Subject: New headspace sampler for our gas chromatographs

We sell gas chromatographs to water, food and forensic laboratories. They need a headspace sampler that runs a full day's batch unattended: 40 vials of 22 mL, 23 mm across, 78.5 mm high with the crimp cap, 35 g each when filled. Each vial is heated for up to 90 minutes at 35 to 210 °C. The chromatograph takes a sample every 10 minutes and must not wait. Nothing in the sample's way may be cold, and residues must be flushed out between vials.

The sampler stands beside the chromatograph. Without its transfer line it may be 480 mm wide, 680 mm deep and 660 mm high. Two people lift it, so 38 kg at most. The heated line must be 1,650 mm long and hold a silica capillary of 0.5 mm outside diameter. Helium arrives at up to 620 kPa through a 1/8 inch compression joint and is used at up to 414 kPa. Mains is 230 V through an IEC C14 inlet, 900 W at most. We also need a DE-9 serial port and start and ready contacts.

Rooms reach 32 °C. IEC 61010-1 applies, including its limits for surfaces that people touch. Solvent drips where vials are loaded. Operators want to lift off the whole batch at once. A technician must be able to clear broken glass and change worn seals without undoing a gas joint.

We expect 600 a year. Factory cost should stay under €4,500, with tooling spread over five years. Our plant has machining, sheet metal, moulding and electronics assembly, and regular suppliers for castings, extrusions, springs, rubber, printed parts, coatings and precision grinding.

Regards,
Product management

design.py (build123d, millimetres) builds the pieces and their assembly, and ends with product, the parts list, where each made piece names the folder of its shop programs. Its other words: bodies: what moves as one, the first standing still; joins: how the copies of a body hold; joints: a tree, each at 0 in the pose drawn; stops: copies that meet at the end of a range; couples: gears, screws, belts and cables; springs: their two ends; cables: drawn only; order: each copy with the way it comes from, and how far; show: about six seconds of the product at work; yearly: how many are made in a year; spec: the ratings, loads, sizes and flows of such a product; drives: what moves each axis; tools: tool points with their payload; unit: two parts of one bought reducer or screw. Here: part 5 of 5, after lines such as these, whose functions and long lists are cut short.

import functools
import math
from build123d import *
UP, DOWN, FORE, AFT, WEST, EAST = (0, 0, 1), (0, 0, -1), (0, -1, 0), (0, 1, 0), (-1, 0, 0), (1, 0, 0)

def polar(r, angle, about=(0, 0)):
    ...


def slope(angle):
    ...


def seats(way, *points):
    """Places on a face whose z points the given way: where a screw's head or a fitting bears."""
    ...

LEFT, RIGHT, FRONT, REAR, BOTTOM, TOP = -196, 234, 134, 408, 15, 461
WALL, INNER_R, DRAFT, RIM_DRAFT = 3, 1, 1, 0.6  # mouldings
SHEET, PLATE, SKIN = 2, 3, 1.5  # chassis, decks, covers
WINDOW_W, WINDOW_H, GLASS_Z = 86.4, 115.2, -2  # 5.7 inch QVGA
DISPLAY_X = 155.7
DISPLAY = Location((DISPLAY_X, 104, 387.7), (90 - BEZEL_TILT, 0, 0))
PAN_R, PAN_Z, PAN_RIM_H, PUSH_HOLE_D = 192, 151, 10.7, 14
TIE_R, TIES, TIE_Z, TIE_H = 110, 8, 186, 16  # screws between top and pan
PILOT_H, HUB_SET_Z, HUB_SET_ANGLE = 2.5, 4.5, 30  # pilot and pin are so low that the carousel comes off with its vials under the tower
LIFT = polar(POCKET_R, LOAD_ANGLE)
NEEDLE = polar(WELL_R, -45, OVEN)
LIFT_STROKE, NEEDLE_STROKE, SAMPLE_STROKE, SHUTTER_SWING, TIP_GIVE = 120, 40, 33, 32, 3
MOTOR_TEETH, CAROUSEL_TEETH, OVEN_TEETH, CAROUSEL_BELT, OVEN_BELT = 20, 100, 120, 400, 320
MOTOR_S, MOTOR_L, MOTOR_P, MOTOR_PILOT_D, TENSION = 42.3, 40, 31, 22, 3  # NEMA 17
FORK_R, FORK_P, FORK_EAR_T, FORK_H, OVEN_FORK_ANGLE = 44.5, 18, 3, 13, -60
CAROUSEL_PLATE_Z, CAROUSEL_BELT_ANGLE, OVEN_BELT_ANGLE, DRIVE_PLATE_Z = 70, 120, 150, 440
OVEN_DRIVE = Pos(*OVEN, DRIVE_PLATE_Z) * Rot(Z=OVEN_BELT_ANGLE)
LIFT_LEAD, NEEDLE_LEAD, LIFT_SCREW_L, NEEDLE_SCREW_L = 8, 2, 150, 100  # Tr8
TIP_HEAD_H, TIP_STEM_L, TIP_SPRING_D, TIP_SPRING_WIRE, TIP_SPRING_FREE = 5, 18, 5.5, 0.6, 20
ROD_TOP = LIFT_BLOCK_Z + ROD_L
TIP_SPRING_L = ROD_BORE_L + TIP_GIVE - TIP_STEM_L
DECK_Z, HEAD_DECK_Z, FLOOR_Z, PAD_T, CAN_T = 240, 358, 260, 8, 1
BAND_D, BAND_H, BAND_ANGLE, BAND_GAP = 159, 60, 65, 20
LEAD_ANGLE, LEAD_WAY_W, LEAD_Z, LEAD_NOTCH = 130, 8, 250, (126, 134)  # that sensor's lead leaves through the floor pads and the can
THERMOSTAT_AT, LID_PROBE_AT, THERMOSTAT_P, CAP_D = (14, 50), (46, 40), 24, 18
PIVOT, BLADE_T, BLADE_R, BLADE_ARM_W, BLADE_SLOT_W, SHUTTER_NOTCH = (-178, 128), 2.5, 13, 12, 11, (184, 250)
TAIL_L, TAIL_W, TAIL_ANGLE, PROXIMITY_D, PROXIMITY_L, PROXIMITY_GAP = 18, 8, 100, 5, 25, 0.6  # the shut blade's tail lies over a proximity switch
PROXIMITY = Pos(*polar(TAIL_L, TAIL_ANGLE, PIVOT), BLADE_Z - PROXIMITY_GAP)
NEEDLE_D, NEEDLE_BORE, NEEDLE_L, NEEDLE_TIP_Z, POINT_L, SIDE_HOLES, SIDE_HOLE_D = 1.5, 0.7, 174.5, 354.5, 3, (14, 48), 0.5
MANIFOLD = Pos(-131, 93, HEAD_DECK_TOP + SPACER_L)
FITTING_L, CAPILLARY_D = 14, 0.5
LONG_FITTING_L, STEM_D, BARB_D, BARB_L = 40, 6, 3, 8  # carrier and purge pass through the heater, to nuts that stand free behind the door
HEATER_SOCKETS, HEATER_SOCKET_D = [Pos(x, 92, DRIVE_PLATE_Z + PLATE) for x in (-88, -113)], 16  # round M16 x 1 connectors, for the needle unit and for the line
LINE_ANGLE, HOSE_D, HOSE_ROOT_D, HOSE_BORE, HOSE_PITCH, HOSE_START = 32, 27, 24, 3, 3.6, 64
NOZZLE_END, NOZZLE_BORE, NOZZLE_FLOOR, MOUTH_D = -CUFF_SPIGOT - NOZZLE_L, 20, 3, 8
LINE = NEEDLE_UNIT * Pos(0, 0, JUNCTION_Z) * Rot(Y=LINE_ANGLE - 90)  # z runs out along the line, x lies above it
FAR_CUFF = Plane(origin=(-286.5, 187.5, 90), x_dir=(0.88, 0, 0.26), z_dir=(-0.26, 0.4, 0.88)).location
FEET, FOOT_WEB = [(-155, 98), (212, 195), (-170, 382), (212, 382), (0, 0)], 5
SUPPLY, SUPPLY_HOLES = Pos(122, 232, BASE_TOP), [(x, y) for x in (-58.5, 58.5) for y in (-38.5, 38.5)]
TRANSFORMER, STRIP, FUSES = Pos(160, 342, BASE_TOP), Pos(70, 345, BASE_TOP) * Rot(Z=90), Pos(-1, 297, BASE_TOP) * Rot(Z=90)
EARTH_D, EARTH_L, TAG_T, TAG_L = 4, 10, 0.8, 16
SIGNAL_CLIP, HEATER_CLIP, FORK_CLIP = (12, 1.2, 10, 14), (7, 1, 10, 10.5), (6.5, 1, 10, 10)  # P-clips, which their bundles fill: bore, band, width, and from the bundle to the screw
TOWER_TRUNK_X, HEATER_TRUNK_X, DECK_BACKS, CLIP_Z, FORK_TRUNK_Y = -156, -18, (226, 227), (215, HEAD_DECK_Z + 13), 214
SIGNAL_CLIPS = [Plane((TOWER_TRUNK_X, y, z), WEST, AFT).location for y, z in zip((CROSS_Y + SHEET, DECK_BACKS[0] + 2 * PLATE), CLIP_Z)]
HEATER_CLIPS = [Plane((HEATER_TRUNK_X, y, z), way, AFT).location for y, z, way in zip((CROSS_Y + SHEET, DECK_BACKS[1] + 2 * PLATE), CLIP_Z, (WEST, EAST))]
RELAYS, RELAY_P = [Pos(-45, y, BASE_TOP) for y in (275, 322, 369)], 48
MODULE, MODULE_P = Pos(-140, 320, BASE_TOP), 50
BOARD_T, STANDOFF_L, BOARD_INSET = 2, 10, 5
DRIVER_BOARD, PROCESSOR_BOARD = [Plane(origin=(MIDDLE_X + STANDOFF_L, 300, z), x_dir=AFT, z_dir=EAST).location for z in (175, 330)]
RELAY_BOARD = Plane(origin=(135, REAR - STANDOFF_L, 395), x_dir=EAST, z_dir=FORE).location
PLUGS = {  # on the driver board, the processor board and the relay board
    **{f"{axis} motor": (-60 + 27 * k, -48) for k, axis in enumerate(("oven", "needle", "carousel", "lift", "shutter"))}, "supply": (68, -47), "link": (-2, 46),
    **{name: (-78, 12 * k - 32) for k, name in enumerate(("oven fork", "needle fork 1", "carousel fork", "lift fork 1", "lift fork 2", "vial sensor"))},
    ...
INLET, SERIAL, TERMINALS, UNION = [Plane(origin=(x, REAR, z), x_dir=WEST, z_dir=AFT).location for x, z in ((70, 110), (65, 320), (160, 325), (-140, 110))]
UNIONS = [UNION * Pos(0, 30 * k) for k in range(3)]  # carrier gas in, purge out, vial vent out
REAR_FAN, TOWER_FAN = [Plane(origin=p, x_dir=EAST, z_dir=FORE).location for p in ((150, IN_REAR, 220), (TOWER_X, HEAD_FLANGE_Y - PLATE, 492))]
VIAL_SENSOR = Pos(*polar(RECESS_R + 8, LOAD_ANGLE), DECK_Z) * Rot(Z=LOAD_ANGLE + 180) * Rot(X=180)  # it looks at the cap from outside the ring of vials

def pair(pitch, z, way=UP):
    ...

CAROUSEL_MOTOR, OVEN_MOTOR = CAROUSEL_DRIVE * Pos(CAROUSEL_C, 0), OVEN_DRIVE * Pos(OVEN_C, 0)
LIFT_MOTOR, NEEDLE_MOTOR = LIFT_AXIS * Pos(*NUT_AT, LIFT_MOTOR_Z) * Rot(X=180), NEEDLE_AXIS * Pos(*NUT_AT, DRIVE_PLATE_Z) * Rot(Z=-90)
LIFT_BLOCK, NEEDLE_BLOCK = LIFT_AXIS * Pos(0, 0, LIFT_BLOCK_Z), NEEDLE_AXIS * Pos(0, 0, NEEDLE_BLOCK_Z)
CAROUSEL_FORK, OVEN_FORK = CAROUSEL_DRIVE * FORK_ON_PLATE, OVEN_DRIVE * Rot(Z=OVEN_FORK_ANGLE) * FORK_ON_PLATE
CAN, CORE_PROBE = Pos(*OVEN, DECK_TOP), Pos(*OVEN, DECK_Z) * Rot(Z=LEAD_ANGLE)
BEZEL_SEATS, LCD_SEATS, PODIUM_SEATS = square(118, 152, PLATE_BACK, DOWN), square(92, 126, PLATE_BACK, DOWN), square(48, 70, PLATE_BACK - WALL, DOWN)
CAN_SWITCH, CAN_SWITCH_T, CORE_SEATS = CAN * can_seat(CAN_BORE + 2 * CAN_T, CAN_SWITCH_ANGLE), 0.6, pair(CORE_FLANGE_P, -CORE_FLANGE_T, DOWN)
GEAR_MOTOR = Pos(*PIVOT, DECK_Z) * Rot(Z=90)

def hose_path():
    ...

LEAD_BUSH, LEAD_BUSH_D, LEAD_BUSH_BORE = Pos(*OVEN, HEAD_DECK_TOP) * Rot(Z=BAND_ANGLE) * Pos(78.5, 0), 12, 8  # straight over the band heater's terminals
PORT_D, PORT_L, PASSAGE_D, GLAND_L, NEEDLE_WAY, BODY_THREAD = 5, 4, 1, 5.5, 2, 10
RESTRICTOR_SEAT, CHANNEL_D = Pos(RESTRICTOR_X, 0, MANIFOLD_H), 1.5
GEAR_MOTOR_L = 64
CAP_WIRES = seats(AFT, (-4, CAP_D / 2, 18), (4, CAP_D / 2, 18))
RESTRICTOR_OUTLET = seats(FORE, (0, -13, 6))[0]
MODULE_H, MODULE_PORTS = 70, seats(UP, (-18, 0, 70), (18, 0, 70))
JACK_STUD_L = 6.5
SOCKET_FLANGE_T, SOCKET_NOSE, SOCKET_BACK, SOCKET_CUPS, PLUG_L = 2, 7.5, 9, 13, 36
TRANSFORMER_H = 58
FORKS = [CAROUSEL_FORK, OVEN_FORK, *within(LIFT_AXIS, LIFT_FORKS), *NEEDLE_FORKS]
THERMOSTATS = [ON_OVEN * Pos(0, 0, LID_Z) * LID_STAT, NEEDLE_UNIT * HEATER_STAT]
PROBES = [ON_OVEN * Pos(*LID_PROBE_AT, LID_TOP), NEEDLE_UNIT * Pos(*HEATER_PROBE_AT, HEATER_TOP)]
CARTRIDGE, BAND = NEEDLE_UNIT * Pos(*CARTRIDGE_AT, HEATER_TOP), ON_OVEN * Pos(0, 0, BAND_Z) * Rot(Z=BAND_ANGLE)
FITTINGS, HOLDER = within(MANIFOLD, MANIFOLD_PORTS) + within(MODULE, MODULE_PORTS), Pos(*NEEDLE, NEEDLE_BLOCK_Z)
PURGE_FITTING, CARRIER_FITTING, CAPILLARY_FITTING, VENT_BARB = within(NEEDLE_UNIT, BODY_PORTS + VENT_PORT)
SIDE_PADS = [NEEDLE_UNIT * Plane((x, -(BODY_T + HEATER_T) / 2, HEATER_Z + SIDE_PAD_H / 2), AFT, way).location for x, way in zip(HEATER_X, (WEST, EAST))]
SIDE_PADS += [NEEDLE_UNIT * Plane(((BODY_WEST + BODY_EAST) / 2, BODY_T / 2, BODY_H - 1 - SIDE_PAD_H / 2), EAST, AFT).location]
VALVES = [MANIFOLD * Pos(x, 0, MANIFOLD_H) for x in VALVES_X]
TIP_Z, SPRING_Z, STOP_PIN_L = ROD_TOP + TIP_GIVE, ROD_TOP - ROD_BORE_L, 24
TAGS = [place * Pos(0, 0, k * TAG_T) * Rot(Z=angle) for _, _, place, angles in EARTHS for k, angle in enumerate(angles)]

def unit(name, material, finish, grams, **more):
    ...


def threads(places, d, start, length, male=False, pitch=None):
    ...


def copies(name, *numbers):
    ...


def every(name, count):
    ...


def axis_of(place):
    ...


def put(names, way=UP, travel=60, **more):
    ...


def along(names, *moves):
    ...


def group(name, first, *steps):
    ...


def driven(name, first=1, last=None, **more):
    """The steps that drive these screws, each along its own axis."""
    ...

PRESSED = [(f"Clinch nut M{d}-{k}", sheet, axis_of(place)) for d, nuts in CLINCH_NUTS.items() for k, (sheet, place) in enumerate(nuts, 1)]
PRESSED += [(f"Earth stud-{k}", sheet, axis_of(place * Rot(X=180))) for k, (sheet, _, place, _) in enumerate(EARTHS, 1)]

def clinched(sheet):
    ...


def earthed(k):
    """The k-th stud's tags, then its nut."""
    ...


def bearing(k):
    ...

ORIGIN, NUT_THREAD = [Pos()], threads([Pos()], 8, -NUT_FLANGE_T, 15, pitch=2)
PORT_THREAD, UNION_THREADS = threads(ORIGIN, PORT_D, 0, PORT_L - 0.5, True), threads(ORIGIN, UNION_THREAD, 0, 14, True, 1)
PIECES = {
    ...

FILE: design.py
    "Pressure module": unit("electronic pressure controller 0 to 414 kPa, inlet to 700 kPa, 24 V 3 W", "aluminium 6061", "aluminium", 380, threads=threads(MODULE_PORTS, PORT_D, 0, PORT_L) + threads(pair(MODULE_P, 0, DOWN), 4, 0, 8)),
    "Gas inlet": unit("bulkhead union, 1/8 inch compression", "stainless steel 316", "stainless steel", 18, threads=UNION_THREADS),
    "Gas outlet": unit("bulkhead union, 1/8 inch compression", "stainless steel 316", "stainless steel", 18, threads=UNION_THREADS),
    "Transfer line": unit("heated hose 1650 mm, 48 V 120 W, heated to both tips, with Pt100 and thermal fuse, in silicone foam and corrugated conduit", "silicone", "black plastic", 620),
    "Touch screen": unit("touch display 5.7 inch QVGA, 5 V 3 W", "glass", "#8c9094 plastic", 260, threads=threads(LCD_SEATS, 3, SHEET, 6)),
    "Power supply": unit("enclosed power supply 24 V 150 W", "aluminium 5052", "aluminium", 480, threads=threads(seats(DOWN, *[(*p, 0) for p in SUPPLY_HOLES]), 3, 0, 4)),
    "Transformer": unit("potted toroidal transformer 230 V to 2 x 48 V, 250 VA, with thermal fuse", "laminated steel", "black plastic", 2600, threads=threads(seats(DOWN, (0, 0, 0)), 6, 0, 14)),
    "Heater relay": unit("solid state relay 10 A, 24 to 280 V, input 3 to 32 V", "PBT-GF30", "black plastic", 90),
    "Terminal strip": unit("terminal strip, 2 poles of 3 bridged ways, 15 A", "PA6", "black plastic", 35),
    "Fuse block": unit("fuse block, 2 poles, with 5 x 20 fuses 3.15 A", "PA6", "black plastic", 12),
    "Earth tag": unit("ring terminal M4", "copper", "tin", 1),
    "Mains inlet": unit("IEC C14 inlet with two-pole switch and 10 A fuse", "PA6", "black plastic", 30),
    "Jack post": unit("D-sub jack post, 4-40 UNC inside, M3 stud", "brass", "chrome", 1, threads=threads(ORIGIN, 3, 0, JACK_STUD_L, True)),
    "Serial socket": unit("panel socket DE-9", "steel", "zinc steel", 8), "Signal socket": unit("panel terminal socket, 16 ways at 5 mm", "PA6", "green plastic", 30),
    "Rear fan": unit("fan 80 x 25, 24 V 2 W", "PBT-GF30", "black plastic", 85), "Tower fan": unit("fan 80 x 25, 24 V 2 W, with tacho lead", "PBT-GF30", "black plastic", 85),
}


def rotary(k, *more):
    """What turns with the k-th spindle."""
    return [*copies("Bearing inner ring", 2 * k - 1, 2 * k), f"Circlip-{k}", f"Pulley set screw-{k}", *copies("Disc screw", 2 * k - 1, 2 * k), *more]


def linear(k, *more):
    """What slides with the k-th carriage block."""
    four = range(4 * k - 3, 4 * k + 1)
    return [f"Carriage block-{k}", f"Flag pin-{k}", *copies("Carriage screw", *four), *copies("Nut screw", *four), *copies("Arm screw", 2 * k - 1, 2 * k), *more]


def joint(name, kind, on, at, **more):
    return {"name": name, "type": kind, "on": on, "moves": name, "at": list(at), "axis": list(UP), **more}


BELT_OUT, OVEN_FORK_OUT, LINE_OUT = (*polar(1, CAROUSEL_BELT_ANGLE), 0), (*polar(1, OVEN_BELT_ANGLE + OVEN_FORK_ANGLE), 0), axis_of(LINE)
FAR_OUT = Plane(FAR_CUFF).z_dir

ORDER = [
    {"put": ["Base-1"]}, *clinched("Base"), put("Keel-1"), *driven("Keel screw"),
    group("carousel drive", "Spindle housing-1", put(bearing(1), DOWN, 12), put(bearing(2), UP, 12), put("Carousel spindle-1", UP, 110), put("Circlip-1", DOWN, 30),
          put("Carousel plate-1", DOWN, 40), *driven("Housing screw", 1, 4),
          group("carousel wheel", "Carousel pulley-1", put("Carousel disc-1", UP, 5), *driven("Disc screw", 1, 2)), put("@carousel wheel", DOWN, 25), *driven("Pulley set screw", 1, 1),
          put("Optical fork-1", BELT_OUT, 15), *driven("Sensor screw", 1, 2), put(["Stepper-1", "Stepper rotor-1"], UP, 30), *driven("Motor screw", 1, 4),
          put("Motor pulley-1", DOWN, 20), *driven("Pinion set screw", 1, 1),
          {"put": ["Carousel belt-1"], "in_place": "wound"},  # slipped over the flanges with the motor slid in
          put(every("Plate standoff", 4), DOWN, 30), *driven("Standoff screw")),
    put("@carousel drive"), *driven("Foot screw", len(FEET) + 1),
    group("lift", "Lift frame-1", put(["Lift rail-1", "Lift carriage-1"], FORE), *driven("Rail screw", 3, 8), *driven("Rail screw", 1, 2, aside={"Lift carriage-1": [0, 0, 60]}),
          group("lift block", "Carriage block-1", put("Flag pin-1", WEST, 12)), put("@lift block", FORE), *driven("Carriage screw", 1, 4), put("Lift nut-1", UP, 15), *driven("Nut screw", 1, 4), put(["Lift motor-1", "Lift lead screw-1"], UP, 160), *driven("Motor screw", 9, 12),
          put(copies("Optical fork", 3, 4), WEST, 20), *driven("Sensor screw", 5, 8), put("Lift arm-1", FORE, 80), *driven("Arm screw", 1, 2),
          put("Lift rod-1"), *driven("Rod screw"), put("Tip spring-1", UP, 35), put("Lift tip-1", UP, 20), put("Tip pin-1", EAST, 10)),
    put("@lift"), *driven("Lift frame screw"), put("Post-1"), *driven("Pillar screw", 1, 1),
    put("Fascia-1", UP, 240), *driven("Door screw", 5),
    group("display", "Display plate-1", *clinched("Display plate"), put("Touch screen-1", axis_of(DISPLAY), 20), *driven("Display screw"), put("Bezel-1", axis_of(DISPLAY), 30), *driven("Panel screw", 11),
          put("Display panel-1", AFT), *driven("Podium screw")),
    group("front wall", "Front wall-1", *clinched("Front wall")), along("@front wall", (0, 0, 2.2), (0, 50, 0), (0, 0, TOP)), *driven("Wall screw", 1, 3), *driven("Panel screw", 1, 4), put("Grommet-5", AFT, 10),
    put("Gas panel-1", FORE), put("@display", FORE), *driven("Panel screw", 5, 10),
    group("middle wall", "Middle wall-1", *clinched("Middle wall"), put(every("Board standoff", 8), WEST, 15), put(every("Grommet", 3), EAST, 10)),
    along("@middle wall", (0, 0, 1.5), (0, 260, 0)), *driven("Wall screw", 4, 6), *driven("Tie screw", 1, 2),
    group("cross wall", "Cross wall-1", *clinched("Cross wall")), put("@cross wall", UP, 240), *driven("Wall screw", 7), *driven("Tie screw", 3, 4), put("Grommet-4", AFT, 10),
    put(every("Foot", len(FEET)), DOWN, 20), *driven("Foot screw", 1, len(FEET)),
    group("oven", "Oven deck-1", put(["Stop pin-1", "Deck pin-1"], UP, 10), put("Vial sensor-1", DOWN, 10), *driven("Sensor screw", 13),
          put("Shutter sensor-1", DOWN, 25), put("Sensor nut-1", UP, 18), put("Sensor nut-2", DOWN, 8),
          put(["Shutter motor-1", "Shutter motor shaft-1"], DOWN, 20), *driven("Motor screw", 17), put(every("Oven post", 3), UP, 25), put("Floor pad-1"), put("Floor pad-2"), put("Thrust washer-1", UP, 15),
          group("shutter", "Shutter hub-1", put("Shutter-1", UP, 10)), put("@shutter", UP, 20), *driven("Small set screw", 1, 1),
          put("Oven floor-1"), put("Heater sleeve-1", UP, 90), put(every("Post spring washer", 3), DOWN, 5), put(every("Post washer", 3), DOWN, 5), *driven("Sleeve screw"), put("Band heater-1", UP, 80),
          put("Oven block-1", UP, 85), put("Oven shaft-1", UP, 10), *driven("Block screw"), put("Oven lid-1", UP, 130), *driven("Lid screw"),
          put(["Cut-out-1", "Temperature probe-1"], UP, 10), *driven("Thermostat screw", 1, 2), put("Terminal cap-1", UP, 20), put("Lid pad-1", UP, 130), put("Block probe-1", DOWN, 80), *driven("Probe screw"),
          group("can", "Oven can-1", *clinched("Oven can"), put(["Oven wrap-1", "Side wrap-1"], UP, 105), put("Can switch-1", axis_of(CAN_SWITCH), 5), *driven("Can screw", 3)), put("@can", UP, 230),
          group("hatch", "Can hatch-1", put("Hatch wrap-1", AFT, 20)), put("@hatch", FORE, 40), *driven("Can screw", 1, 2),
          put(every("Oven pillar", 4)), *driven("Pillar screw", 3, 6)),
    put("@oven", UP, 80), *driven("Pillar screw", 2, 2), *driven("Deck screw"),
    group("seals", "Seal cup-1", put("Needle seal-1", UP, 10), put("Lantern ring-1", UP, 10), put("Needle seal-2", UP, 5), put("Cup seal-1", UP, 5)),
    group("needle unit", "Needle body-1", put("@seals", DOWN, 10), put("Needle seal-3", UP, 12), put("Seal holder-1", UP, 10), put("Vent barb-1", EAST, 5), put("Capillary fitting-1", LINE_OUT, 6),
          put("Heater block-1", FORE, 10), put(every("Washer M3", 2), FORE, 5), put(every("Spring washer M3", 2), FORE, 5), *driven("Body screw"), put(every("Long fitting", 2), FORE, 26),
          put("Cartridge heater-1", UP, 45), *driven("Small set screw", 2, 2), put("Temperature probe-2", UP, 6), put("Cut-out-2", FORE, 10), *driven("Thermostat screw", 3),
          *[put(f"Side pad-{k + 1}", axis_of(place), 10) for k, place in enumerate(SIDE_PADS)], put("Front pad-1", FORE, 25), put("Terminal cap-2", FORE, 20)),
    group("valves", "Manifold-1", put(every("Tube fitting", 5), AFT, 6), put([*every("Solenoid valve", 2), "Purge restrictor-1"], UP, 10), *driven("Valve screw")),
    group("head", "Head deck-1", *clinched("Head deck"), put("Lead grommet-1", UP, 10), put(copies("Heater spacer", 3, 4), UP, 10), put("@valves", UP, 20), *driven("Manifold screw"),
          put(every("Head pillar", 4)), *driven("Pillar screw", 11, 14)),
    put("@head", UP, 130), *driven("Pillar screw", 7, 10),
    group("top drives", "Drive plate-1", put("End pin-1", WEST, 12), put("Spindle housing-2", DOWN, 10), *driven("Housing screw", 5), put(bearing(3), UP, 12), put(bearing(4), DOWN, 12),
          put(["Stepper-2", "Stepper rotor-2"], DOWN, 30), *driven("Motor screw", 5, 8), put(["Needle rail-1", "Needle carriage-1"], WEST, 20),
          *driven("Rail screw", 9, 10), *driven("Rail screw", 11, aside={"Needle carriage-1": [0, 0, -40]}), put(["Needle motor-1", "Needle lead screw-1"], DOWN, 110), *driven("Motor screw", 13, 16),
          group("needle block", "Carriage block-2", put("Flag pin-2", AFT, 12), put("Needle arm-1", DOWN, 10), put("Holder nut-1", DOWN, 5), *driven("Arm screw", 3)), put("@needle block", UP, 50), *driven("Carriage screw", 5),
          put("Needle nut-1", UP, 30), *driven("Nut screw", 5), put("End pin-2", EAST, 12),
          put(copies("Optical fork", 5, 6), AFT, 15), *driven("Sensor screw", 9, 12), put("Cuff bracket-1", FORE, 15), *driven("Bracket screw")),
    put("@top drives", UP, 130), *driven("Pillar screw", 15), put(every("Fork cable clip", 2), UP, 10), *driven("Clip screw", 5), put("Tower fan-1", UP, 100), *driven("Tower fan screw"), put("Circlip-2", UP, 30),
    group("oven wheel", "Oven pulley-1", put("Oven disc-1", DOWN, 5), *driven("Disc screw", 3)), put("@oven wheel", UP, 25), *driven("Pulley set screw", 2),
    put("Optical fork-2", OVEN_FORK_OUT, 10), *driven("Sensor screw", 3, 4), put("Motor pulley-2", UP, 20), *driven("Pinion set screw", 2),
    {"put": ["Oven belt-1"], "in_place": "wound"},  # slipped over the flanges with the motor slid in
    put(every("Heater socket", 2), UP, 15), put(every("Heater socket nut", 2), DOWN, 11), put(every("Heater spacer", 2), UP, 10), along("@needle unit", (0, 0, 20), (0, -90, 0)),
    group("needle tube", "Needle-1", put("Needle plug-1", UP, 130), put("Needle collar-1", UP, 10), put("Needle point-1", DOWN, 12)),
    group("needle", "Needle holder-1", put("Needle knob-1", UP, 16), put("@needle tube", DOWN, 40), *driven("Small set screw", 3, 3)), put("@needle", UP, 150),
    put(every("Washer M4", 2), UP, 5), put(every("Spring washer M4", 2), UP, 5), *driven("Heater screw"),
    put(["Power supply-1", "Transformer-1", "Terminal strip-1", "Fuse block-1", "Pressure module-1", *every("Heater relay", 3)], UP, 80), put(copies("Tube fitting", 6, 7), UP, 6),
    *driven("Supply screw"), *driven("Transformer screw"), *driven("Strip screw"), *driven("Module screw"), *driven("Relay screw"),
    *[step for k in range(1, 5) for step in earthed(k)], put(every("Signal cable clip", 2) + every("Heater cable clip", 2), AFT, 30), *driven("Clip screw", 1, 4),
    put(["Driver board-1", "Processor board-1"], EAST), *driven("Board screw", 1, 8),
    group("rear", "Rear panel-1", *clinched("Rear panel"), *earthed(7), put(copies("Board standoff", 9, 10, 11, 12), AFT, 15), put(["Mains inlet-1", "Serial socket-1", "Signal socket-1", "Gas inlet-1", *every("Gas outlet", 2)], AFT, 40), *driven("Socket screw"),
          put(every("Jack post", 2), AFT, 10), put([*every("Gas inlet nut", 3), *every("Socket nut", 6)], FORE, 25), put(["Rear fan-1", "Relay board-1"], FORE), *driven("Rear fan screw"), put(every("Fan nut", 4), FORE, 12), *driven("Board screw", 9)),
    put("@rear", AFT), *driven("Rear screw"),
    group("top cover", "Top cover-1", *clinched("Top cover"), *earthed(5)), put("@top cover", EAST, 240),
    group("left cover", "Left cover-1", *clinched("Left cover"), *earthed(6)), put("@left cover", WEST, 220), *driven("Cover screw"),
    put("Line sleeve-1", LINE_OUT, 20), put("Cuff-1", LINE_OUT, 20), along("Ring nut-1", [-16 * c for c in LINE_OUT], Plane(LINE).x_dir * 8, (0, -120, 0)), {"put": ["Transfer line-1"], "in_place": "threaded"}, *driven("Small set screw", 4), put(every("Heater plug", 2), UP, 10),
    put("Cuff-2", list(-FAR_OUT), 140), put("Ring nut-2", list(-FAR_OUT), 90), put("Nozzle-1", list(-FAR_OUT), 95), *driven("Ring set screw"),
    put("Tower cover-1", AFT, 160), *driven("Tower screw"), *driven("Tower side screw"), put("Tower door-1", FORE, 90), *driven("Door screw", 1, 4),
    along("Pedestal-1", (0, 0, 146), (0, -200, 0)), *driven("Pedestal screw"),
    group("hub", "Carousel hub-1", put("Drive pin-1", UP, 10)), put("@hub", UP, 25), put("Hub set screw-1", (*polar(1, HUB_SET_ANGLE), 0), 55),
    group("carousel", "Carousel pan-1", put("Carousel top-1"), *driven("Carousel screw")), along("@carousel", (0, 0, PILOT_H + 0.7), (0, -400, 0)),
    group("knob", "Knob stud-1", put("Carousel knob-1", UP, 20)), put("@knob", UP, 70),
]

# ---- Harness
def at(place, x=0, y=0, z=0):
    return (place * Pos(x, y, z)).position


def lead(place, x, y, z, length=14, way=UP):
    """A terminal, and the corner that a cable reaches straight out from it."""
    return [at(place, x, y, z), at(place, *(Vector(x, y, z) + Vector(way) * length))]


def plug(board, name, length, pin=0):
    return lead(board, PLUGS[name][0] + 2.5 * pin, PLUGS[name][1], BOARD_T, length)


def lane(trunk, a, b, pitch=3.2):
    """One cable's place in a bundle."""
    return [Vector(p) + Vector(-a - b, a, b) * pitch for p in trunk]


def cable(d, colour, start, *rest):
    """From corner to corner, with a bend at each; the last two points are given from the terminal outward."""
    corners = [Vector(p) for p in (*start, *[p for run in rest[:-1] for p in run], *rest[-1][::-1])]
    legs = [b - a for a, b in zip(corners, corners[1:])]
    ways = [leg.normalized() for leg in legs]
    need = [0, *[4 * d * slope(a.get_angle(b) / 2) for a, b in zip(ways, ways[1:])], 0]
    room = [min(1, 0.96 * leg.length / (a + b or 1)) for leg, a, b in zip(legs, need, need[1:])]
    through = [(corners[0], ways[0])]
    for k in range(1, len(legs)):
        back = need[k] * min(room[k - 1:k + 1])
        through += [(corners[k] - ways[k - 1] * back, ways[k - 1]), (corners[k] + ways[k] * back, ways[k])] if back > 0.5 else []
    return {"d": d, "finish": {TUBE: "stainless steel", WIRE: f"{colour} silicone", GLASS: f"{colour} fabric"}.get(d, f"{colour} plastic"), "through": [["frame", list(p), list(way)] for p, way in through + [(corners[-1], ways[-1])]]}


def twin(*runs):
    """A red and a black wire side by side."""
    return [cable(THIN, colour, *[[Vector(p) + Vector(1, 1, 1) * side for p in run] for run in runs]) for colour, side in (("red", 0.5), ("black", -0.5))]


CORD, WIRE, GLASS, THIN, TUBE, SOFT_TUBE = 3, 2.2, 2.4, 1.3, 1.6, 3.2  # GLASS: nickel wire in glass-fibre braid, 450 C, for all that ends on a heater or cut-out
CORD_PITCH, WIRE_PITCH, JOG_Z = 3.1, 2.3, (228, 248)  # in the clips; between the two heights each bundle steps back from the oven's can
SIGNAL_YS, HEATER_YS = [[p.position.Y + size[1] + size[0] / 2 for p in clips] for clips, size in ((SIGNAL_CLIPS, SIGNAL_CLIP), (HEATER_CLIPS, HEATER_CLIP))]
TOWER_TRUNK, FRONT_TRUNK = [(58, 275, 85), (-90, 275, 85), (-90, 275, 185), (TOWER_TRUNK_X, 275, 185), (TOWER_TRUNK_X, SIGNAL_YS[0], 185)], [(58, 315, 85), (-75, 315, 85), (-75, 315, 125), (-75, 208, 125)]
HEATER_TRUNK, FORK_TRUNK_Z = [(HEATER_TRUNK_X, y, 150) for y in (300, HEATER_YS[0])], DRIVE_PLATE_Z + PLATE + FORK_CLIP[1] + FORK_CLIP[0] / 2


def riser(x, ys, dx, dy, top):
    """Up through a bundle's two clips, this far from its middle."""
    return [(x + dx, y + dy, z) for y, z in (*zip(ys, JOG_Z), (ys[1], top))]


def up_tower(board, name, i, j, top, pin=0):
    """Cords lie three by three, at whole i and j; thin wires lie in the gaps between them."""
    trunk = lane(TOWER_TRUNK, j, -i - j, CORD_PITCH)
    return [*plug(board, name, trunk[0].X - board.position.X, pin), *trunk, *riser(TOWER_TRUNK_X, SIGNAL_YS, i * CORD_PITCH, j * CORD_PITCH, top)]


def thin_wires(name, gaps, top, *rest):
    return [cable(THIN, colour, up_tower(DRIVER_BOARD, name, *gap, top + side, side), *[[Vector(p) + Vector(1, 0, 1) * side for p in run] for run in rest])
            for colour, gap, side in zip(("red", "black", "yellow"), gaps, [k - (len(gaps) - 1) / 2 for k in range(len(gaps))])]


def up_heaters(a, b, top, first=0):
    """Seven wires, six round one."""
    dx, dy = (-a / 2 - b) * WIRE_PITCH, a * WIRE_PITCH * math.sqrt(0.75)
    return [*lane(HEATER_TRUNK[first:], a, b), (HEATER_TRUNK_X + dx, HEATER_YS[0] + dy, 200), *riser(HEATER_TRUNK_X, HEATER_YS, dx, dy, top)]


def behind_belt(name, i, j, angle, end):
    """Over the drive plate's edge and through its clips, as far as x = end."""
    y, z = polar(1.74, angle, (FORK_TRUNK_Y, FORK_TRUNK_Z))
    return [*up_tower(DRIVER_BOARD, name, i, j, z), (-138 + y - FORK_TRUNK_Y, y, z), (end, y, z)]


def to_front(name, a, b):
    trunk = lane(FRONT_TRUNK, a, b)
    return [*plug(DRIVER_BOARD, name, trunk[0].X - DRIVER_BOARD.position.X), *trunk]


def motor_plug(motor, length=12):
    return lead(motor, 0, -MOTOR_S / 2 - 5, 4.5 - MOTOR_L, length, FORE)

def fork_plug(k, length=12):
    return lead(FORKS[k], -1, 0, FORK_H + 5, length)


def way_of_strip(k, side, length):
    return lead(STRIP, 22.5 - 9 * k, -5.5 * side, 14, length)


def supply_terminal(k, length):
    return lead(SUPPLY, 70, k * 9.5 - 40.5, 17, length)


def winding(angle, length):
    return lead(TRANSFORMER, *polar(32, angle), TRANSFORMER_H, length)


def load_terminal(k, side, length):
    return lead(RELAYS[k], 22, 14 * side, 25, length)


def fuse(side, end, length):
    return lead(FUSES, 13 * end, 5 * side, 12, length)


def tag(k, length=14):
    return lead(TAGS[k], TAG_L, 0, 2.4, length, EAST)


def tab(k, side, length):
    """Out through a hole of the cut-out's cap."""
    return lead(THERMOSTATS[k] * CAP_WIRES[side > 0], 0, 0, 2 - CAP_D / 2, length + CAP_D / 2 - 2)


def port(k, length=10):
    return lead(FITTINGS[k], 0, 0, FITTING_L - 4, length + 4)


def long_port(fitting):
    return lead(fitting, 0, 0, LONG_FITTING_L - 4, 11)


def mains_way(a, b):
    return lane([(40, 350, 60), (-4, 350, 60)], a, b)


def cups(k, x, y, length):
    return lead(HEATER_SOCKETS[k], x, y, -SOCKET_CUPS, length, DOWN)


def from_plug(k, x, y, length):
    return lead(HEATER_SOCKETS[k], x, y, PLUG_L - 6, length + 6)


def to_band(y):
    """Straight down through the head deck's grommet and the wrap's gap, clear of the lid."""
    return [[at(LEAD_BUSH, 1 - abs(y) / 1.5, y, 26), at(LEAD_BUSH, 1 - abs(y) / 1.5, y, -7)], lead(BAND, 82, 1.6 * y, BAND_H, 13)]


def capillary():
    """From the needle body through the whole line; it is drawn further out of the nozzle when that is set on an injector."""
    path, count = hose_path(), 60
    points = [(at(CAPILLARY_FITTING), LINE_OUT), *[(path.position_at(k / count), path.tangent_at(k / count)) for k in range(count + 1)], (at(FAR_CUFF, z=NOZZLE_END - 5), -FAR_OUT)]
    return {"d": CAPILLARY_D, "finish": "brown plastic", "through": [["frame", list(p), list(way)] for p, way in points]}


# Electrics
# Mains 230 V 4 A: inlet with two-pole switch and 10 A fuse, the only stop -> strip -> supply, transformer, oven relay.
# Earth: inlet -> its own stud in the base; three more studs in the base -> supply, top cover, left cover, band heater and rear panel.
# 230 V 1.8 A: relay 1 -> lid cut-out -> band heater -> neutral.
# 2 x 48 V 2.6 A, transformer: fuse 3.15 A -> relay 2 -> heater socket 1 -> needle cut-out -> cartridge 1.7 A; fuse 3.15 A -> relay 3 -> heater socket 2 -> line heater 2.5 A with its own thermal fuse.
# 24 V 6.5 A, supply -> driver board: four choppers of 2 A in SpreadCycle, with their fault outputs read (four cores each; carousel and oven motors set to 1.7 A rms;
#   lift and needle motors to 0.46 A rms, at which they stall at 60 and 130 N), a bridge limited to 0.07 A, or 0.4 N m, with its current read (shutter motor, six cores with its encoder),
#   switches of 0.2 A for two valves, two fans and the inputs of the three heater relays (two cores each, and a third for the tower fan's tacho), and the shutter sensor (three cores).
#   The relays' inputs get their 24 V through the can switch, so a hot can stops all heaters whatever the controller does; it stops them sooner when the tacho falls silent.
#   The shutter homes shut, on its sensor, and opens by its encoder short of the pin. The lift drops and the oven turns only while that sensor is on.
# 5 V 1 A, step-down on the driver board: six forks and the vial sensor (three cores each), and the shutter's encoder. A sample is taken only while the needle's lower fork is dark.
# 24 V by the link, fused at 1 A -> processor board, with its own 5 V and 3.3 V: four Pt100, pressure module, touch screen, serial socket, and relay board -> signal socket.
#   The block probe controls the oven; the lid's probe only keeps the sleeve under 230 C meanwhile. The needle's and the line's probes pass through their heater sockets.
# Gas: inlet -> pressure module -> supply valve -> slanted branch; high branch -> vent valve -> purge restrictor -> outlet 1; lantern ring -> outlet 2, unthrottled.
# Air: the tower's fan draws room air in under the covers and through their vents, past oven can, valves and motors, and blows it out at the rear.
CABLES = [
    cable(WIRE, "brown", lead(INLET, -4, 17.5, -32, 14, DOWN), way_of_strip(0, 1, 60)),
    cable(WIRE, "blue", lead(INLET, 4, 17.5, -32, 30, DOWN), way_of_strip(3, 1, 60)),
    cable(WIRE, "green", lead(INLET, 0, -11.5, -32, 14, DOWN), [(50, 362, 70), (50, 392, 45)], tag(0, 29)),
    cable(WIRE, "green", tag(1, 18), [(215, 210.5, 62)], supply_terminal(2, 28)),
    cable(WIRE, "green", tag(2), [(215, 275, 130), (222, 320, 130), (226, 320, 90)], tag(6, 30)),
    cable(WIRE, "green", tag(3), [(-158, 372, 130), (-184, 372, 130)], tag(7, 21)),
    cable(GLASS, "green", tag(4, 11), [(-90, 350, 110)], up_heaters(0, -1, 392), *to_band(0)),
    cable(WIRE, "green", tag(5, 12), tag(8, 12)),
    cable(WIRE, "brown", way_of_strip(1, 1, 34), [(92, 286, 65)], supply_terminal(0, 34)),
    cable(WIRE, "blue", way_of_strip(4, 1, 30), [(89, 288, 61)], supply_terminal(1, 30)),
    cable(WIRE, "brown", way_of_strip(2, 1, 58), winding(165, 14)),
    cable(WIRE, "blue", way_of_strip(5, 1, 58), winding(210, 14)),
    cable(WIRE, "red", supply_terminal(6, 74), lead(DRIVER_BOARD, PLUGS["supply"][0] - 2.54, PLUGS["supply"][1], BOARD_T + 8, 52)),
    cable(WIRE, "black", supply_terminal(4, 78), lead(DRIVER_BOARD, PLUGS["supply"][0] + 2.54, PLUGS["supply"][1], BOARD_T + 8, 56)),
    # heaters
    cable(WIRE, "brown", way_of_strip(0, -1, 32), mains_way(1, 1), load_terminal(0, 1, 21)),
    cable(GLASS, "brown", load_terminal(0, -1, 108), up_heaters(0, 0, 396, 1), [(-65.4, 237.5, 396)], tab(0, 1, 18.7)),
    cable(GLASS, "brown", tab(0, -1, 10), [(-73.4, 228.8, 387)], *to_band(2.2)),
    cable(GLASS, "blue", way_of_strip(3, -1, 26), mains_way(-1, -1), up_heaters(-1, 0, 388), *to_band(-2.2)),
    cable(WIRE, "orange", winding(120, 22), mains_way(0, 1), fuse(1, 1, 30)),
    cable(WIRE, "orange", winding(135, 18), mains_way(1, 0), fuse(-1, 1, 26)),
    cable(WIRE, "orange", fuse(1, -1, 40), load_terminal(1, 1, 27)),
    cable(WIRE, "orange", fuse(-1, -1, 46), [(0, 340, 75)], load_terminal(2, -1, 33)),
    cable(WIRE, "orange", load_terminal(1, -1, 105), up_heaters(1, -1, 401, 1), [(-33, 220, 396), (-53, 190, 394), (-53, 152, 412), (-76, 132, 422)], cups(0, 3, 0, 12)),
    cable(WIRE, "grey", winding(90, 26), mains_way(0, -1), up_heaters(0, 1, 399), [(-33, 220, 399), (-53, 190, 398), (-53, 152, 416), (-76, 132, 426)], cups(0, 0, 3, 9)),
    cable(WIRE, "orange", load_terminal(2, 1, 108), up_heaters(1, 0, 404), [(-36, 221, 396), (-56, 190, 394), (-56, 152, 412), (-80, 130, 422), (-92, 108, 417)], cups(1, 3, 0, 9)),
    cable(WIRE, "grey", winding(75, 30), mains_way(-1, 0), up_heaters(-1, 1, 393), [(-36, 221, 399), (-56, 190, 398), (-56, 152, 416), (-80, 130, 426), (-95, 108, 421)], cups(1, 0, 3, 7)),
    cable(GLASS, "orange", from_plug(0, 0, -2.2, 12), [(-82, 72, 491)], tab(1, -1, 13)),
    cable(GLASS, "orange", tab(1, 1, 9), [(-76, 78, 430)], lead(CARTRIDGE, -1.5, 0, 0, 16)),
    cable(GLASS, "grey", from_plug(0, 2, 1.2, 14), [(-62, 94, 493)], lead(CARTRIDGE, 1.5, 0, 0, 20)),
    cable(CORD, "white", from_plug(0, -1.6, 1.2, 20), [(-60, 88, 499), (-40, 96, 470)], lead(PROBES[1], 0, 0, 14, 16)),
    cable(5, "white", from_plug(1, 0, 0, 18), [(-140, 80, 497), (-140, 72, 440), (-108, 72, 404), (-84, 74, 380), (-82, 108, 378)], lead(LINE, -6, -7, HOSE_START, 12, DOWN)),
    *[cable(CORD, "white", plug(DRIVER_BOARD, f"heater {k + 1}", 26), lane(FRONT_TRUNK[:1] + [(-40, 315, 85)], 1 - k, 2 if k < 2 else -2)[:2], lead(RELAYS[k], -22, 0, 23, 30)) for k in range(3)],
    # under the tower
    cable(CORD, "black", to_front("carousel motor", 0, -1), [(-102, 135, 130)], motor_plug(CAROUSEL_MOTOR, 14)),
    cable(CORD, "black", to_front("lift motor", 1, 0), [(-90, 216, 216.5)], motor_plug(LIFT_MOTOR, 14)),
    cable(CORD, "black", to_front("shutter motor", 0, 1), [(-90, 213, 186), (-178, 213, 186)], lead(GEAR_MOTOR, 11.5, 0, 5 - GEAR_MOTOR_L, 16, EAST)),
    cable(CORD, "grey", to_front("carousel fork", -1, 0), [(-58, 195, 32), (-55, 95, 32)], fork_plug(0, 17)),
    cable(CORD, "grey", to_front("lift fork 1", 0, 0), [(-86, 209, 191), (-187, 209, 191), (-187, 166, 191)], fork_plug(2, 16)),
    cable(CORD, "grey", to_front("lift fork 2", 1, -1), [(-82, 212, 195), (-183, 212, 195), (-183, 171, 195)], fork_plug(3, 11)),
    cable(CORD, "grey", to_front("vial sensor", -1, 1), [(-78, 207, 229), (-158, 207, 229)], lead(VIAL_SENSOR, -8, 0, 9, 12, WEST)),
    cable(CORD, "grey", to_front("shutter sensor", 1, 1), [(-79, 216, 200), (-181, 216, 200)], lead(PROXIMITY, 0, 0, -PROXIMITY_L, 34, DOWN)),
    # up the tower
    cable(CORD, "black", up_tower(DRIVER_BOARD, "oven motor", 1, 1, 385), [(-133, 242, 385)], motor_plug(OVEN_MOTOR, 20)),
    cable(CORD, "black", up_tower(DRIVER_BOARD, "needle motor", 1, 0, 393), [(-120, 207, 393), (-60, 198, 404.5)], motor_plug(NEEDLE_MOTOR, 13)),
    *thin_wires("supply valve", [(-1.55, -0.5), (-1.55, 0.5)], 394, lead(VALVES[0], 0, 7.5, 13, 30, AFT)),
    *thin_wires("vent valve", [(1.55, -0.5), (1.55, 0.5)], 384, [(-128, 200, 384)], lead(VALVES[1], 0, 7.5, 13, 30, AFT)),
    *thin_wires("can switch", [(-0.5, -1.55), (0.5, -1.55)], 338, [(-165, 216, 338)], lead(CAN_SWITCH, 26, 0, 1.9, 11.5, EAST)),
    *thin_wires("tower fan", [(-0.5, 1.55), (0.5, 0.5), (0.5, 1.55)], 464, lead(TOWER_FAN, -40, -28, 14, 10, WEST)),
    cable(CORD, "grey", behind_belt("oven fork", -1, 0, 90, -104), lead(OVEN_FORK, -3.5, 0, FORK_H + 2.5, 10, WEST)),
    cable(CORD, "grey", behind_belt("needle fork 1", 0, 1, -30, -30), fork_plug(4, 18)),
    cable(CORD, "grey", behind_belt("needle fork 2", -1, 1, 210, -31), fork_plug(5, 13)),
    cable(CORD, "white", up_tower(PROCESSOR_BOARD, "block probe", 1, -1, LEAD_Z)[:-3], [(TOWER_TRUNK_X + CORD_PITCH, SIGNAL_YS[0] - CORD_PITCH, JOG_Z[0] - 4)], lead(CORE_PROBE, 4, 0, LEAD_Z - DECK_Z, 95, EAST)),
    cable(CORD, "white", up_tower(PROCESSOR_BOARD, "oven probe", 0, 0, 392), [(-118, 196, 388), (-70, 190, 386)], lead(PROBES[0], 0, 0, 14, 22)),
    cable(CORD, "white", up_tower(PROCESSOR_BOARD, "needle probe", 0, -1, 388), [(-112, 166, 392), (-104, 140, 392), (-92, 104, 396)], cups(0, -2, -2, 16)),
    cable(CORD, "white", up_tower(PROCESSOR_BOARD, "line probe", -1, -1, 388), [(-116, 164, 388), (-112, 130, 388), (-111, 104, 396)], cups(1, -1, -2, 16)),
    # between the boards and to the panels
    *twin(plug(DRIVER_BOARD, "rear fan", 30), lead(REAR_FAN, -40, 28, 20, 20, WEST)),
    cable(5, "grey", plug(DRIVER_BOARD, "link", 34), plug(PROCESSOR_BOARD, "uplink", 34)),
    cable(CORD, "grey", plug(PROCESSOR_BOARD, "pressure", 44), lane(TOWER_TRUNK[:1] + [(-70, 275, 85)], 0, -2), lead(MODULE, 36, 0, 50, 20, EAST)),
    cable(5, "grey", plug(PROCESSOR_BOARD, "screen", 60), [(DISPLAY_X, 205, 376)], lead(DISPLAY, 0, -4, GLASS_Z - 16, 16, DOWN)),
    cable(4, "grey", plug(PROCESSOR_BOARD, "serial", 41), lead(SERIAL, 0, 0, -9, 27, DOWN)),
    cable(4, "grey", plug(PROCESSOR_BOARD, "relays", 40), plug(RELAY_BOARD, "coils", 40)),
    cable(6, "grey", plug(RELAY_BOARD, "contacts", 40), lead(TERMINALS, 0, 0, -12, 40, DOWN)),
    # gas: 1/16 inch steel tube from the inlet to the needle and on to the first outlet, 1/8 inch PTFE tube from the vent's barb to the second, and the capillary
    cable(TUBE, "steel", lead(UNION, 0, 0, -18, 30, DOWN), port(6, 18)),
    cable(TUBE, "steel", port(5, 70), [(-180, 232, 171), (-180, 232, 377)], port(0, 40)),
    cable(TUBE, "steel", port(1, 24), [(-79.3, 140, 368), (-79.3, 66.6, 368)], long_port(CARRIER_FITTING)),
    cable(TUBE, "steel", long_port(PURGE_FITTING), [(-88, 66.6, 409), (-88, 66.6, 365), (-88, 132, 365)], port(2, 16)),
    cable(TUBE, "steel", port(3, 12), port(4, 12)),
    cable(TUBE, "steel", lead(MANIFOLD * RESTRICTOR_SEAT * RESTRICTOR_OUTLET, 0, 0, -4, 14), [(-165, 74, 372), (-183, 85, 372), (-184, 130, 372), (-168, 160, 372), (-168, 200, 372), (-184, 231, 372), (-184, 231, 150), (-150, 372, 150)], lead(UNIONS[1], 0, 0, -18, 12, DOWN)),
    cable(SOFT_TUBE, "white", lead(VENT_BARB, 0, 0, BARB_L - 4, 14), [(-10, 140, 374), (-28, 186, 374), (-128, 186, 374), (-146, 212, 388)],
          [(TOWER_TRUNK_X + CORD_PITCH, SIGNAL_YS[1] - CORD_PITCH, z) for z in (388, 356)], [(-153, 230, 322), (-172, 230, 296), (-178, 236, 270), (-178, 236, 170)], lead(UNIONS[2], 0, 0, -22, 24, DOWN)),
    capillary(),
]

product = {
    "name": "Headspace sampler for 40 vials", "yearly": 600, "pieces": PIECES,
    "bodies": {
        "frame": ["Base-1"],
        "carousel": rotary(1, "Carousel spindle-1", "Carousel disc-1", "Carousel pulley-1", "Carousel hub-1", "Hub set screw-1", "Drive pin-1", "Carousel pan-1", "Carousel top-1",
                           "Carousel knob-1", "Knob stud-1", *every("Carousel screw", TIES)),
        "carousel rotor": ["Stepper rotor-1", "Motor pulley-1", "Pinion set screw-1"],
        "lift": linear(1, "Lift carriage-1", "Lift nut-1", "Lift arm-1", "Lift rod-1", "Rod screw-1", "Tip pin-1", "Tip spring-1"),
        "lift rotor": ["Lift lead screw-1"],
        "tip": ["Lift tip-1"],
        "oven": rotary(2, "Oven shaft-1", "Oven disc-1", "Oven pulley-1", "Oven block-1", *every("Block screw", 3)),
        "oven rotor": ["Stepper rotor-2", "Motor pulley-2", "Pinion set screw-2"],
        "needle": linear(2, "Needle carriage-1", "Needle nut-1", "Needle arm-1", "Holder nut-1", "Needle holder-1", "Needle knob-1", "Needle-1", "Needle point-1", "Needle plug-1", "Needle collar-1", "Small set screw-3"),
        "needle rotor": ["Needle lead screw-1"],
        "shutter": ["Shutter motor shaft-1", "Shutter hub-1", "Shutter-1", "Small set screw-1"],
    },
    "joins": [
        *[[f"Bearing outer ring-{k}", f"Spindle housing-{(k + 1) // 2}", "press"] for k in range(1, 5)],
        *[[f"Bearing inner ring-{k}", "Carousel spindle-1" if k < 3 else "Oven shaft-1", "press"] for k in range(1, 5)],  # a push fit on a ground seat, between shoulder and circlip
        *[[name, f"{sheet}-1", "press"] for name, sheet, _ in PRESSED], *[[f"Flag pin-{k}", f"Carriage block-{k}", "press"] for k in (1, 2)], *[[f"End pin-{k}", "Drive plate-1", "press"] for k in (1, 2)],
        *[[f"Board standoff-{k}", "Middle wall-1" if k < 9 else "Rear panel-1", "press"] for k in range(1, 13)],
        ["Circlip-1", "Carousel spindle-1", "snap"], ["Circlip-2", "Oven shaft-1", "snap"],
        ["Carousel knob-1", "Knob stud-1", "overmould"], *[[f"Terminal cap-{k}", f"Cut-out-{k}", "press"] for k in (1, 2)],
        ["Drive pin-1", "Carousel hub-1", "press"], ["Tip pin-1", "Lift rod-1", "press"], ["Stop pin-1", "Oven deck-1", "press"], ["Deck pin-1", "Oven deck-1", "press"],
        ["Holder nut-1", "Needle arm-1", "press"], ["Shutter-1", "Shutter hub-1", "weld"], ["Band heater-1", "Heater sleeve-1", "clamp"],
        *[[f"Needle {name}-1", "Needle-1", "weld"] for name in ("point", "plug")], ["Needle collar-1", "Needle plug-1", "weld"], ["Needle knob-1", "Needle holder-1", "press"],
        *[[pad, "Heater block-1", "glue"] for pad in ("Front pad-1", "Side pad-1", "Side pad-2")], ["Side pad-3", "Needle body-1", "glue"],  # with silicate cement, 1000 C
        ["Oven wrap-1", "Oven can-1", "glue"], ["Side wrap-1", "Oven can-1", "glue"], ["Hatch wrap-1", "Can hatch-1", "glue"],  # likewise
        ["Transfer line-1", "Cuff-1", "glue"], ["Transfer line-1", "Cuff-2", "glue"], ["Nozzle-1", "Cuff-2", "glue"],
    ],
    "joints": [
        joint("carousel", "hinge", "frame", (0, 0, CAROUSEL_PLATE_Z)), joint("carousel rotor", "hinge", "frame", CAROUSEL_MOTOR.position),
        joint("lift", "slide", "frame", LIFT_BLOCK.position, range=[0, LIFT_STROKE]), joint("lift rotor", "hinge", "frame", LIFT_MOTOR.position),
        joint("tip", "slide", "lift", (*LIFT, ROD_TOP), range=[-TIP_GIVE, 0]),
        joint("oven", "hinge", "frame", OVEN_DRIVE.position), joint("oven rotor", "hinge", "frame", OVEN_MOTOR.position),
        joint("needle", "slide", "frame", NEEDLE_BLOCK.position, range=[-NEEDLE_STROKE, 0]), joint("needle rotor", "hinge", "frame", NEEDLE_MOTOR.position),
        joint("shutter", "hinge", "frame", (*PIVOT, DECK_Z), range=[-SHUTTER_SWING, 0]),
    ],
    "stops": [
        {"joint": "tip", "at": 0, "between": ["Lift tip-1", "Tip pin-1"]}, {"joint": "tip", "at": -TIP_GIVE, "between": ["Lift tip-1", "Lift rod-1"]},
        {"joint": "shutter", "at": -SHUTTER_SWING, "between": ["Shutter-1", "Stop pin-1"]},
    ],
    "couples": [
        {"follows": "carousel rotor", "drive": "carousel", "between": ["Motor pulley-1", "Carousel pulley-1"], "belt": "Carousel belt-1", "ratio": CAROUSEL_TEETH / MOTOR_TEETH},
        {"follows": "oven rotor", "drive": "oven", "between": ["Motor pulley-2", "Oven pulley-1"], "belt": "Oven belt-1", "ratio": OVEN_TEETH / MOTOR_TEETH},
        {"follows": "lift rotor", "drive": "lift", "ratio": -360 / LIFT_LEAD, "between": ["Lift lead screw-1", "Lift nut-1"], "unit": True},
        {"follows": "needle rotor", "drive": "needle", "ratio": -360 / NEEDLE_LEAD, "between": ["Needle lead screw-1", "Needle nut-1"], "unit": True},
    ],
    "springs": [{"copy": "Tip spring-1", "from": ["lift", [*LIFT, SPRING_Z]], "to": ["tip", [*LIFT, SPRING_Z + TIP_SPRING_L]]}],
    "drives": [
        {"joint": "carousel", "by": ["Stepper-1", "Stepper rotor-1"], "rated": 1.0, "peak": 1.9, "speed": 30},
        {"joint": "lift", "by": ["Lift motor-1", "Lift lead screw-1"], "rated": 30, "peak": 50, "speed": 50},
        {"joint": "oven", "by": ["Stepper-2", "Stepper rotor-2"], "rated": 1.2, "peak": 2.3, "speed": 45},
        {"joint": "needle", "by": ["Needle motor-1", "Needle lead screw-1"], "rated": 80, "peak": 120, "speed": 20},
        {"joint": "shutter", "by": ["Shutter motor-1", "Shutter motor shaft-1"], "rated": 0.2, "peak": 0.4, "speed": 60},
    ],
    "tools": [
        {"on": "Carousel pan-1", "at": [*LIFT, PAN_Z + WALL], "payload_kg": 1.4}, {"on": "Lift tip-1", "at": [*LIFT, TIP_Z + TIP_HEAD_H], "payload_kg": 0.035},
        {"on": "Needle point-1", "at": [*NEEDLE, NEEDLE_TIP_Z], "payload_kg": 0},
    ],
    "cables": CABLES, "order": ORDER,
    "show": [
        {"move": {"carousel": 45}, "seconds": 1.2}, {"move": {"shutter": -SHUTTER_SWING}, "seconds": 0.4}, {"move": {"lift": LIFT_STROKE}, "seconds": 1},
        {"move": {"shutter": 0}, "seconds": 0.4}, {"move": {"lift": 0}, "seconds": 0.7}, {"move": {"oven": 90, "carousel": 90}, "seconds": 1.2},
        {"move": {"needle": -SAMPLE_STROKE}, "seconds": 0.6}, {"move": {"needle": -NEEDLE_STROKE}, "seconds": 0.3}, {"move": {"needle": 0}, "seconds": 0.6},
    ],
    "spec": {
        "grams": 33000, "volts": 230, "watts": 900,
        "hot": {"Band heater-1": 260, "Cartridge heater-1": 230},  # the heaters' skins on the way up to the highest setting, 210
        "flows": [{"of": "helium", "bar": 4.14, "in": list(at(CARRIER_FITTING, z=2)), "out": list(at(CAPILLARY_FITTING, z=2)), "bore": 0.5}],
    },
}
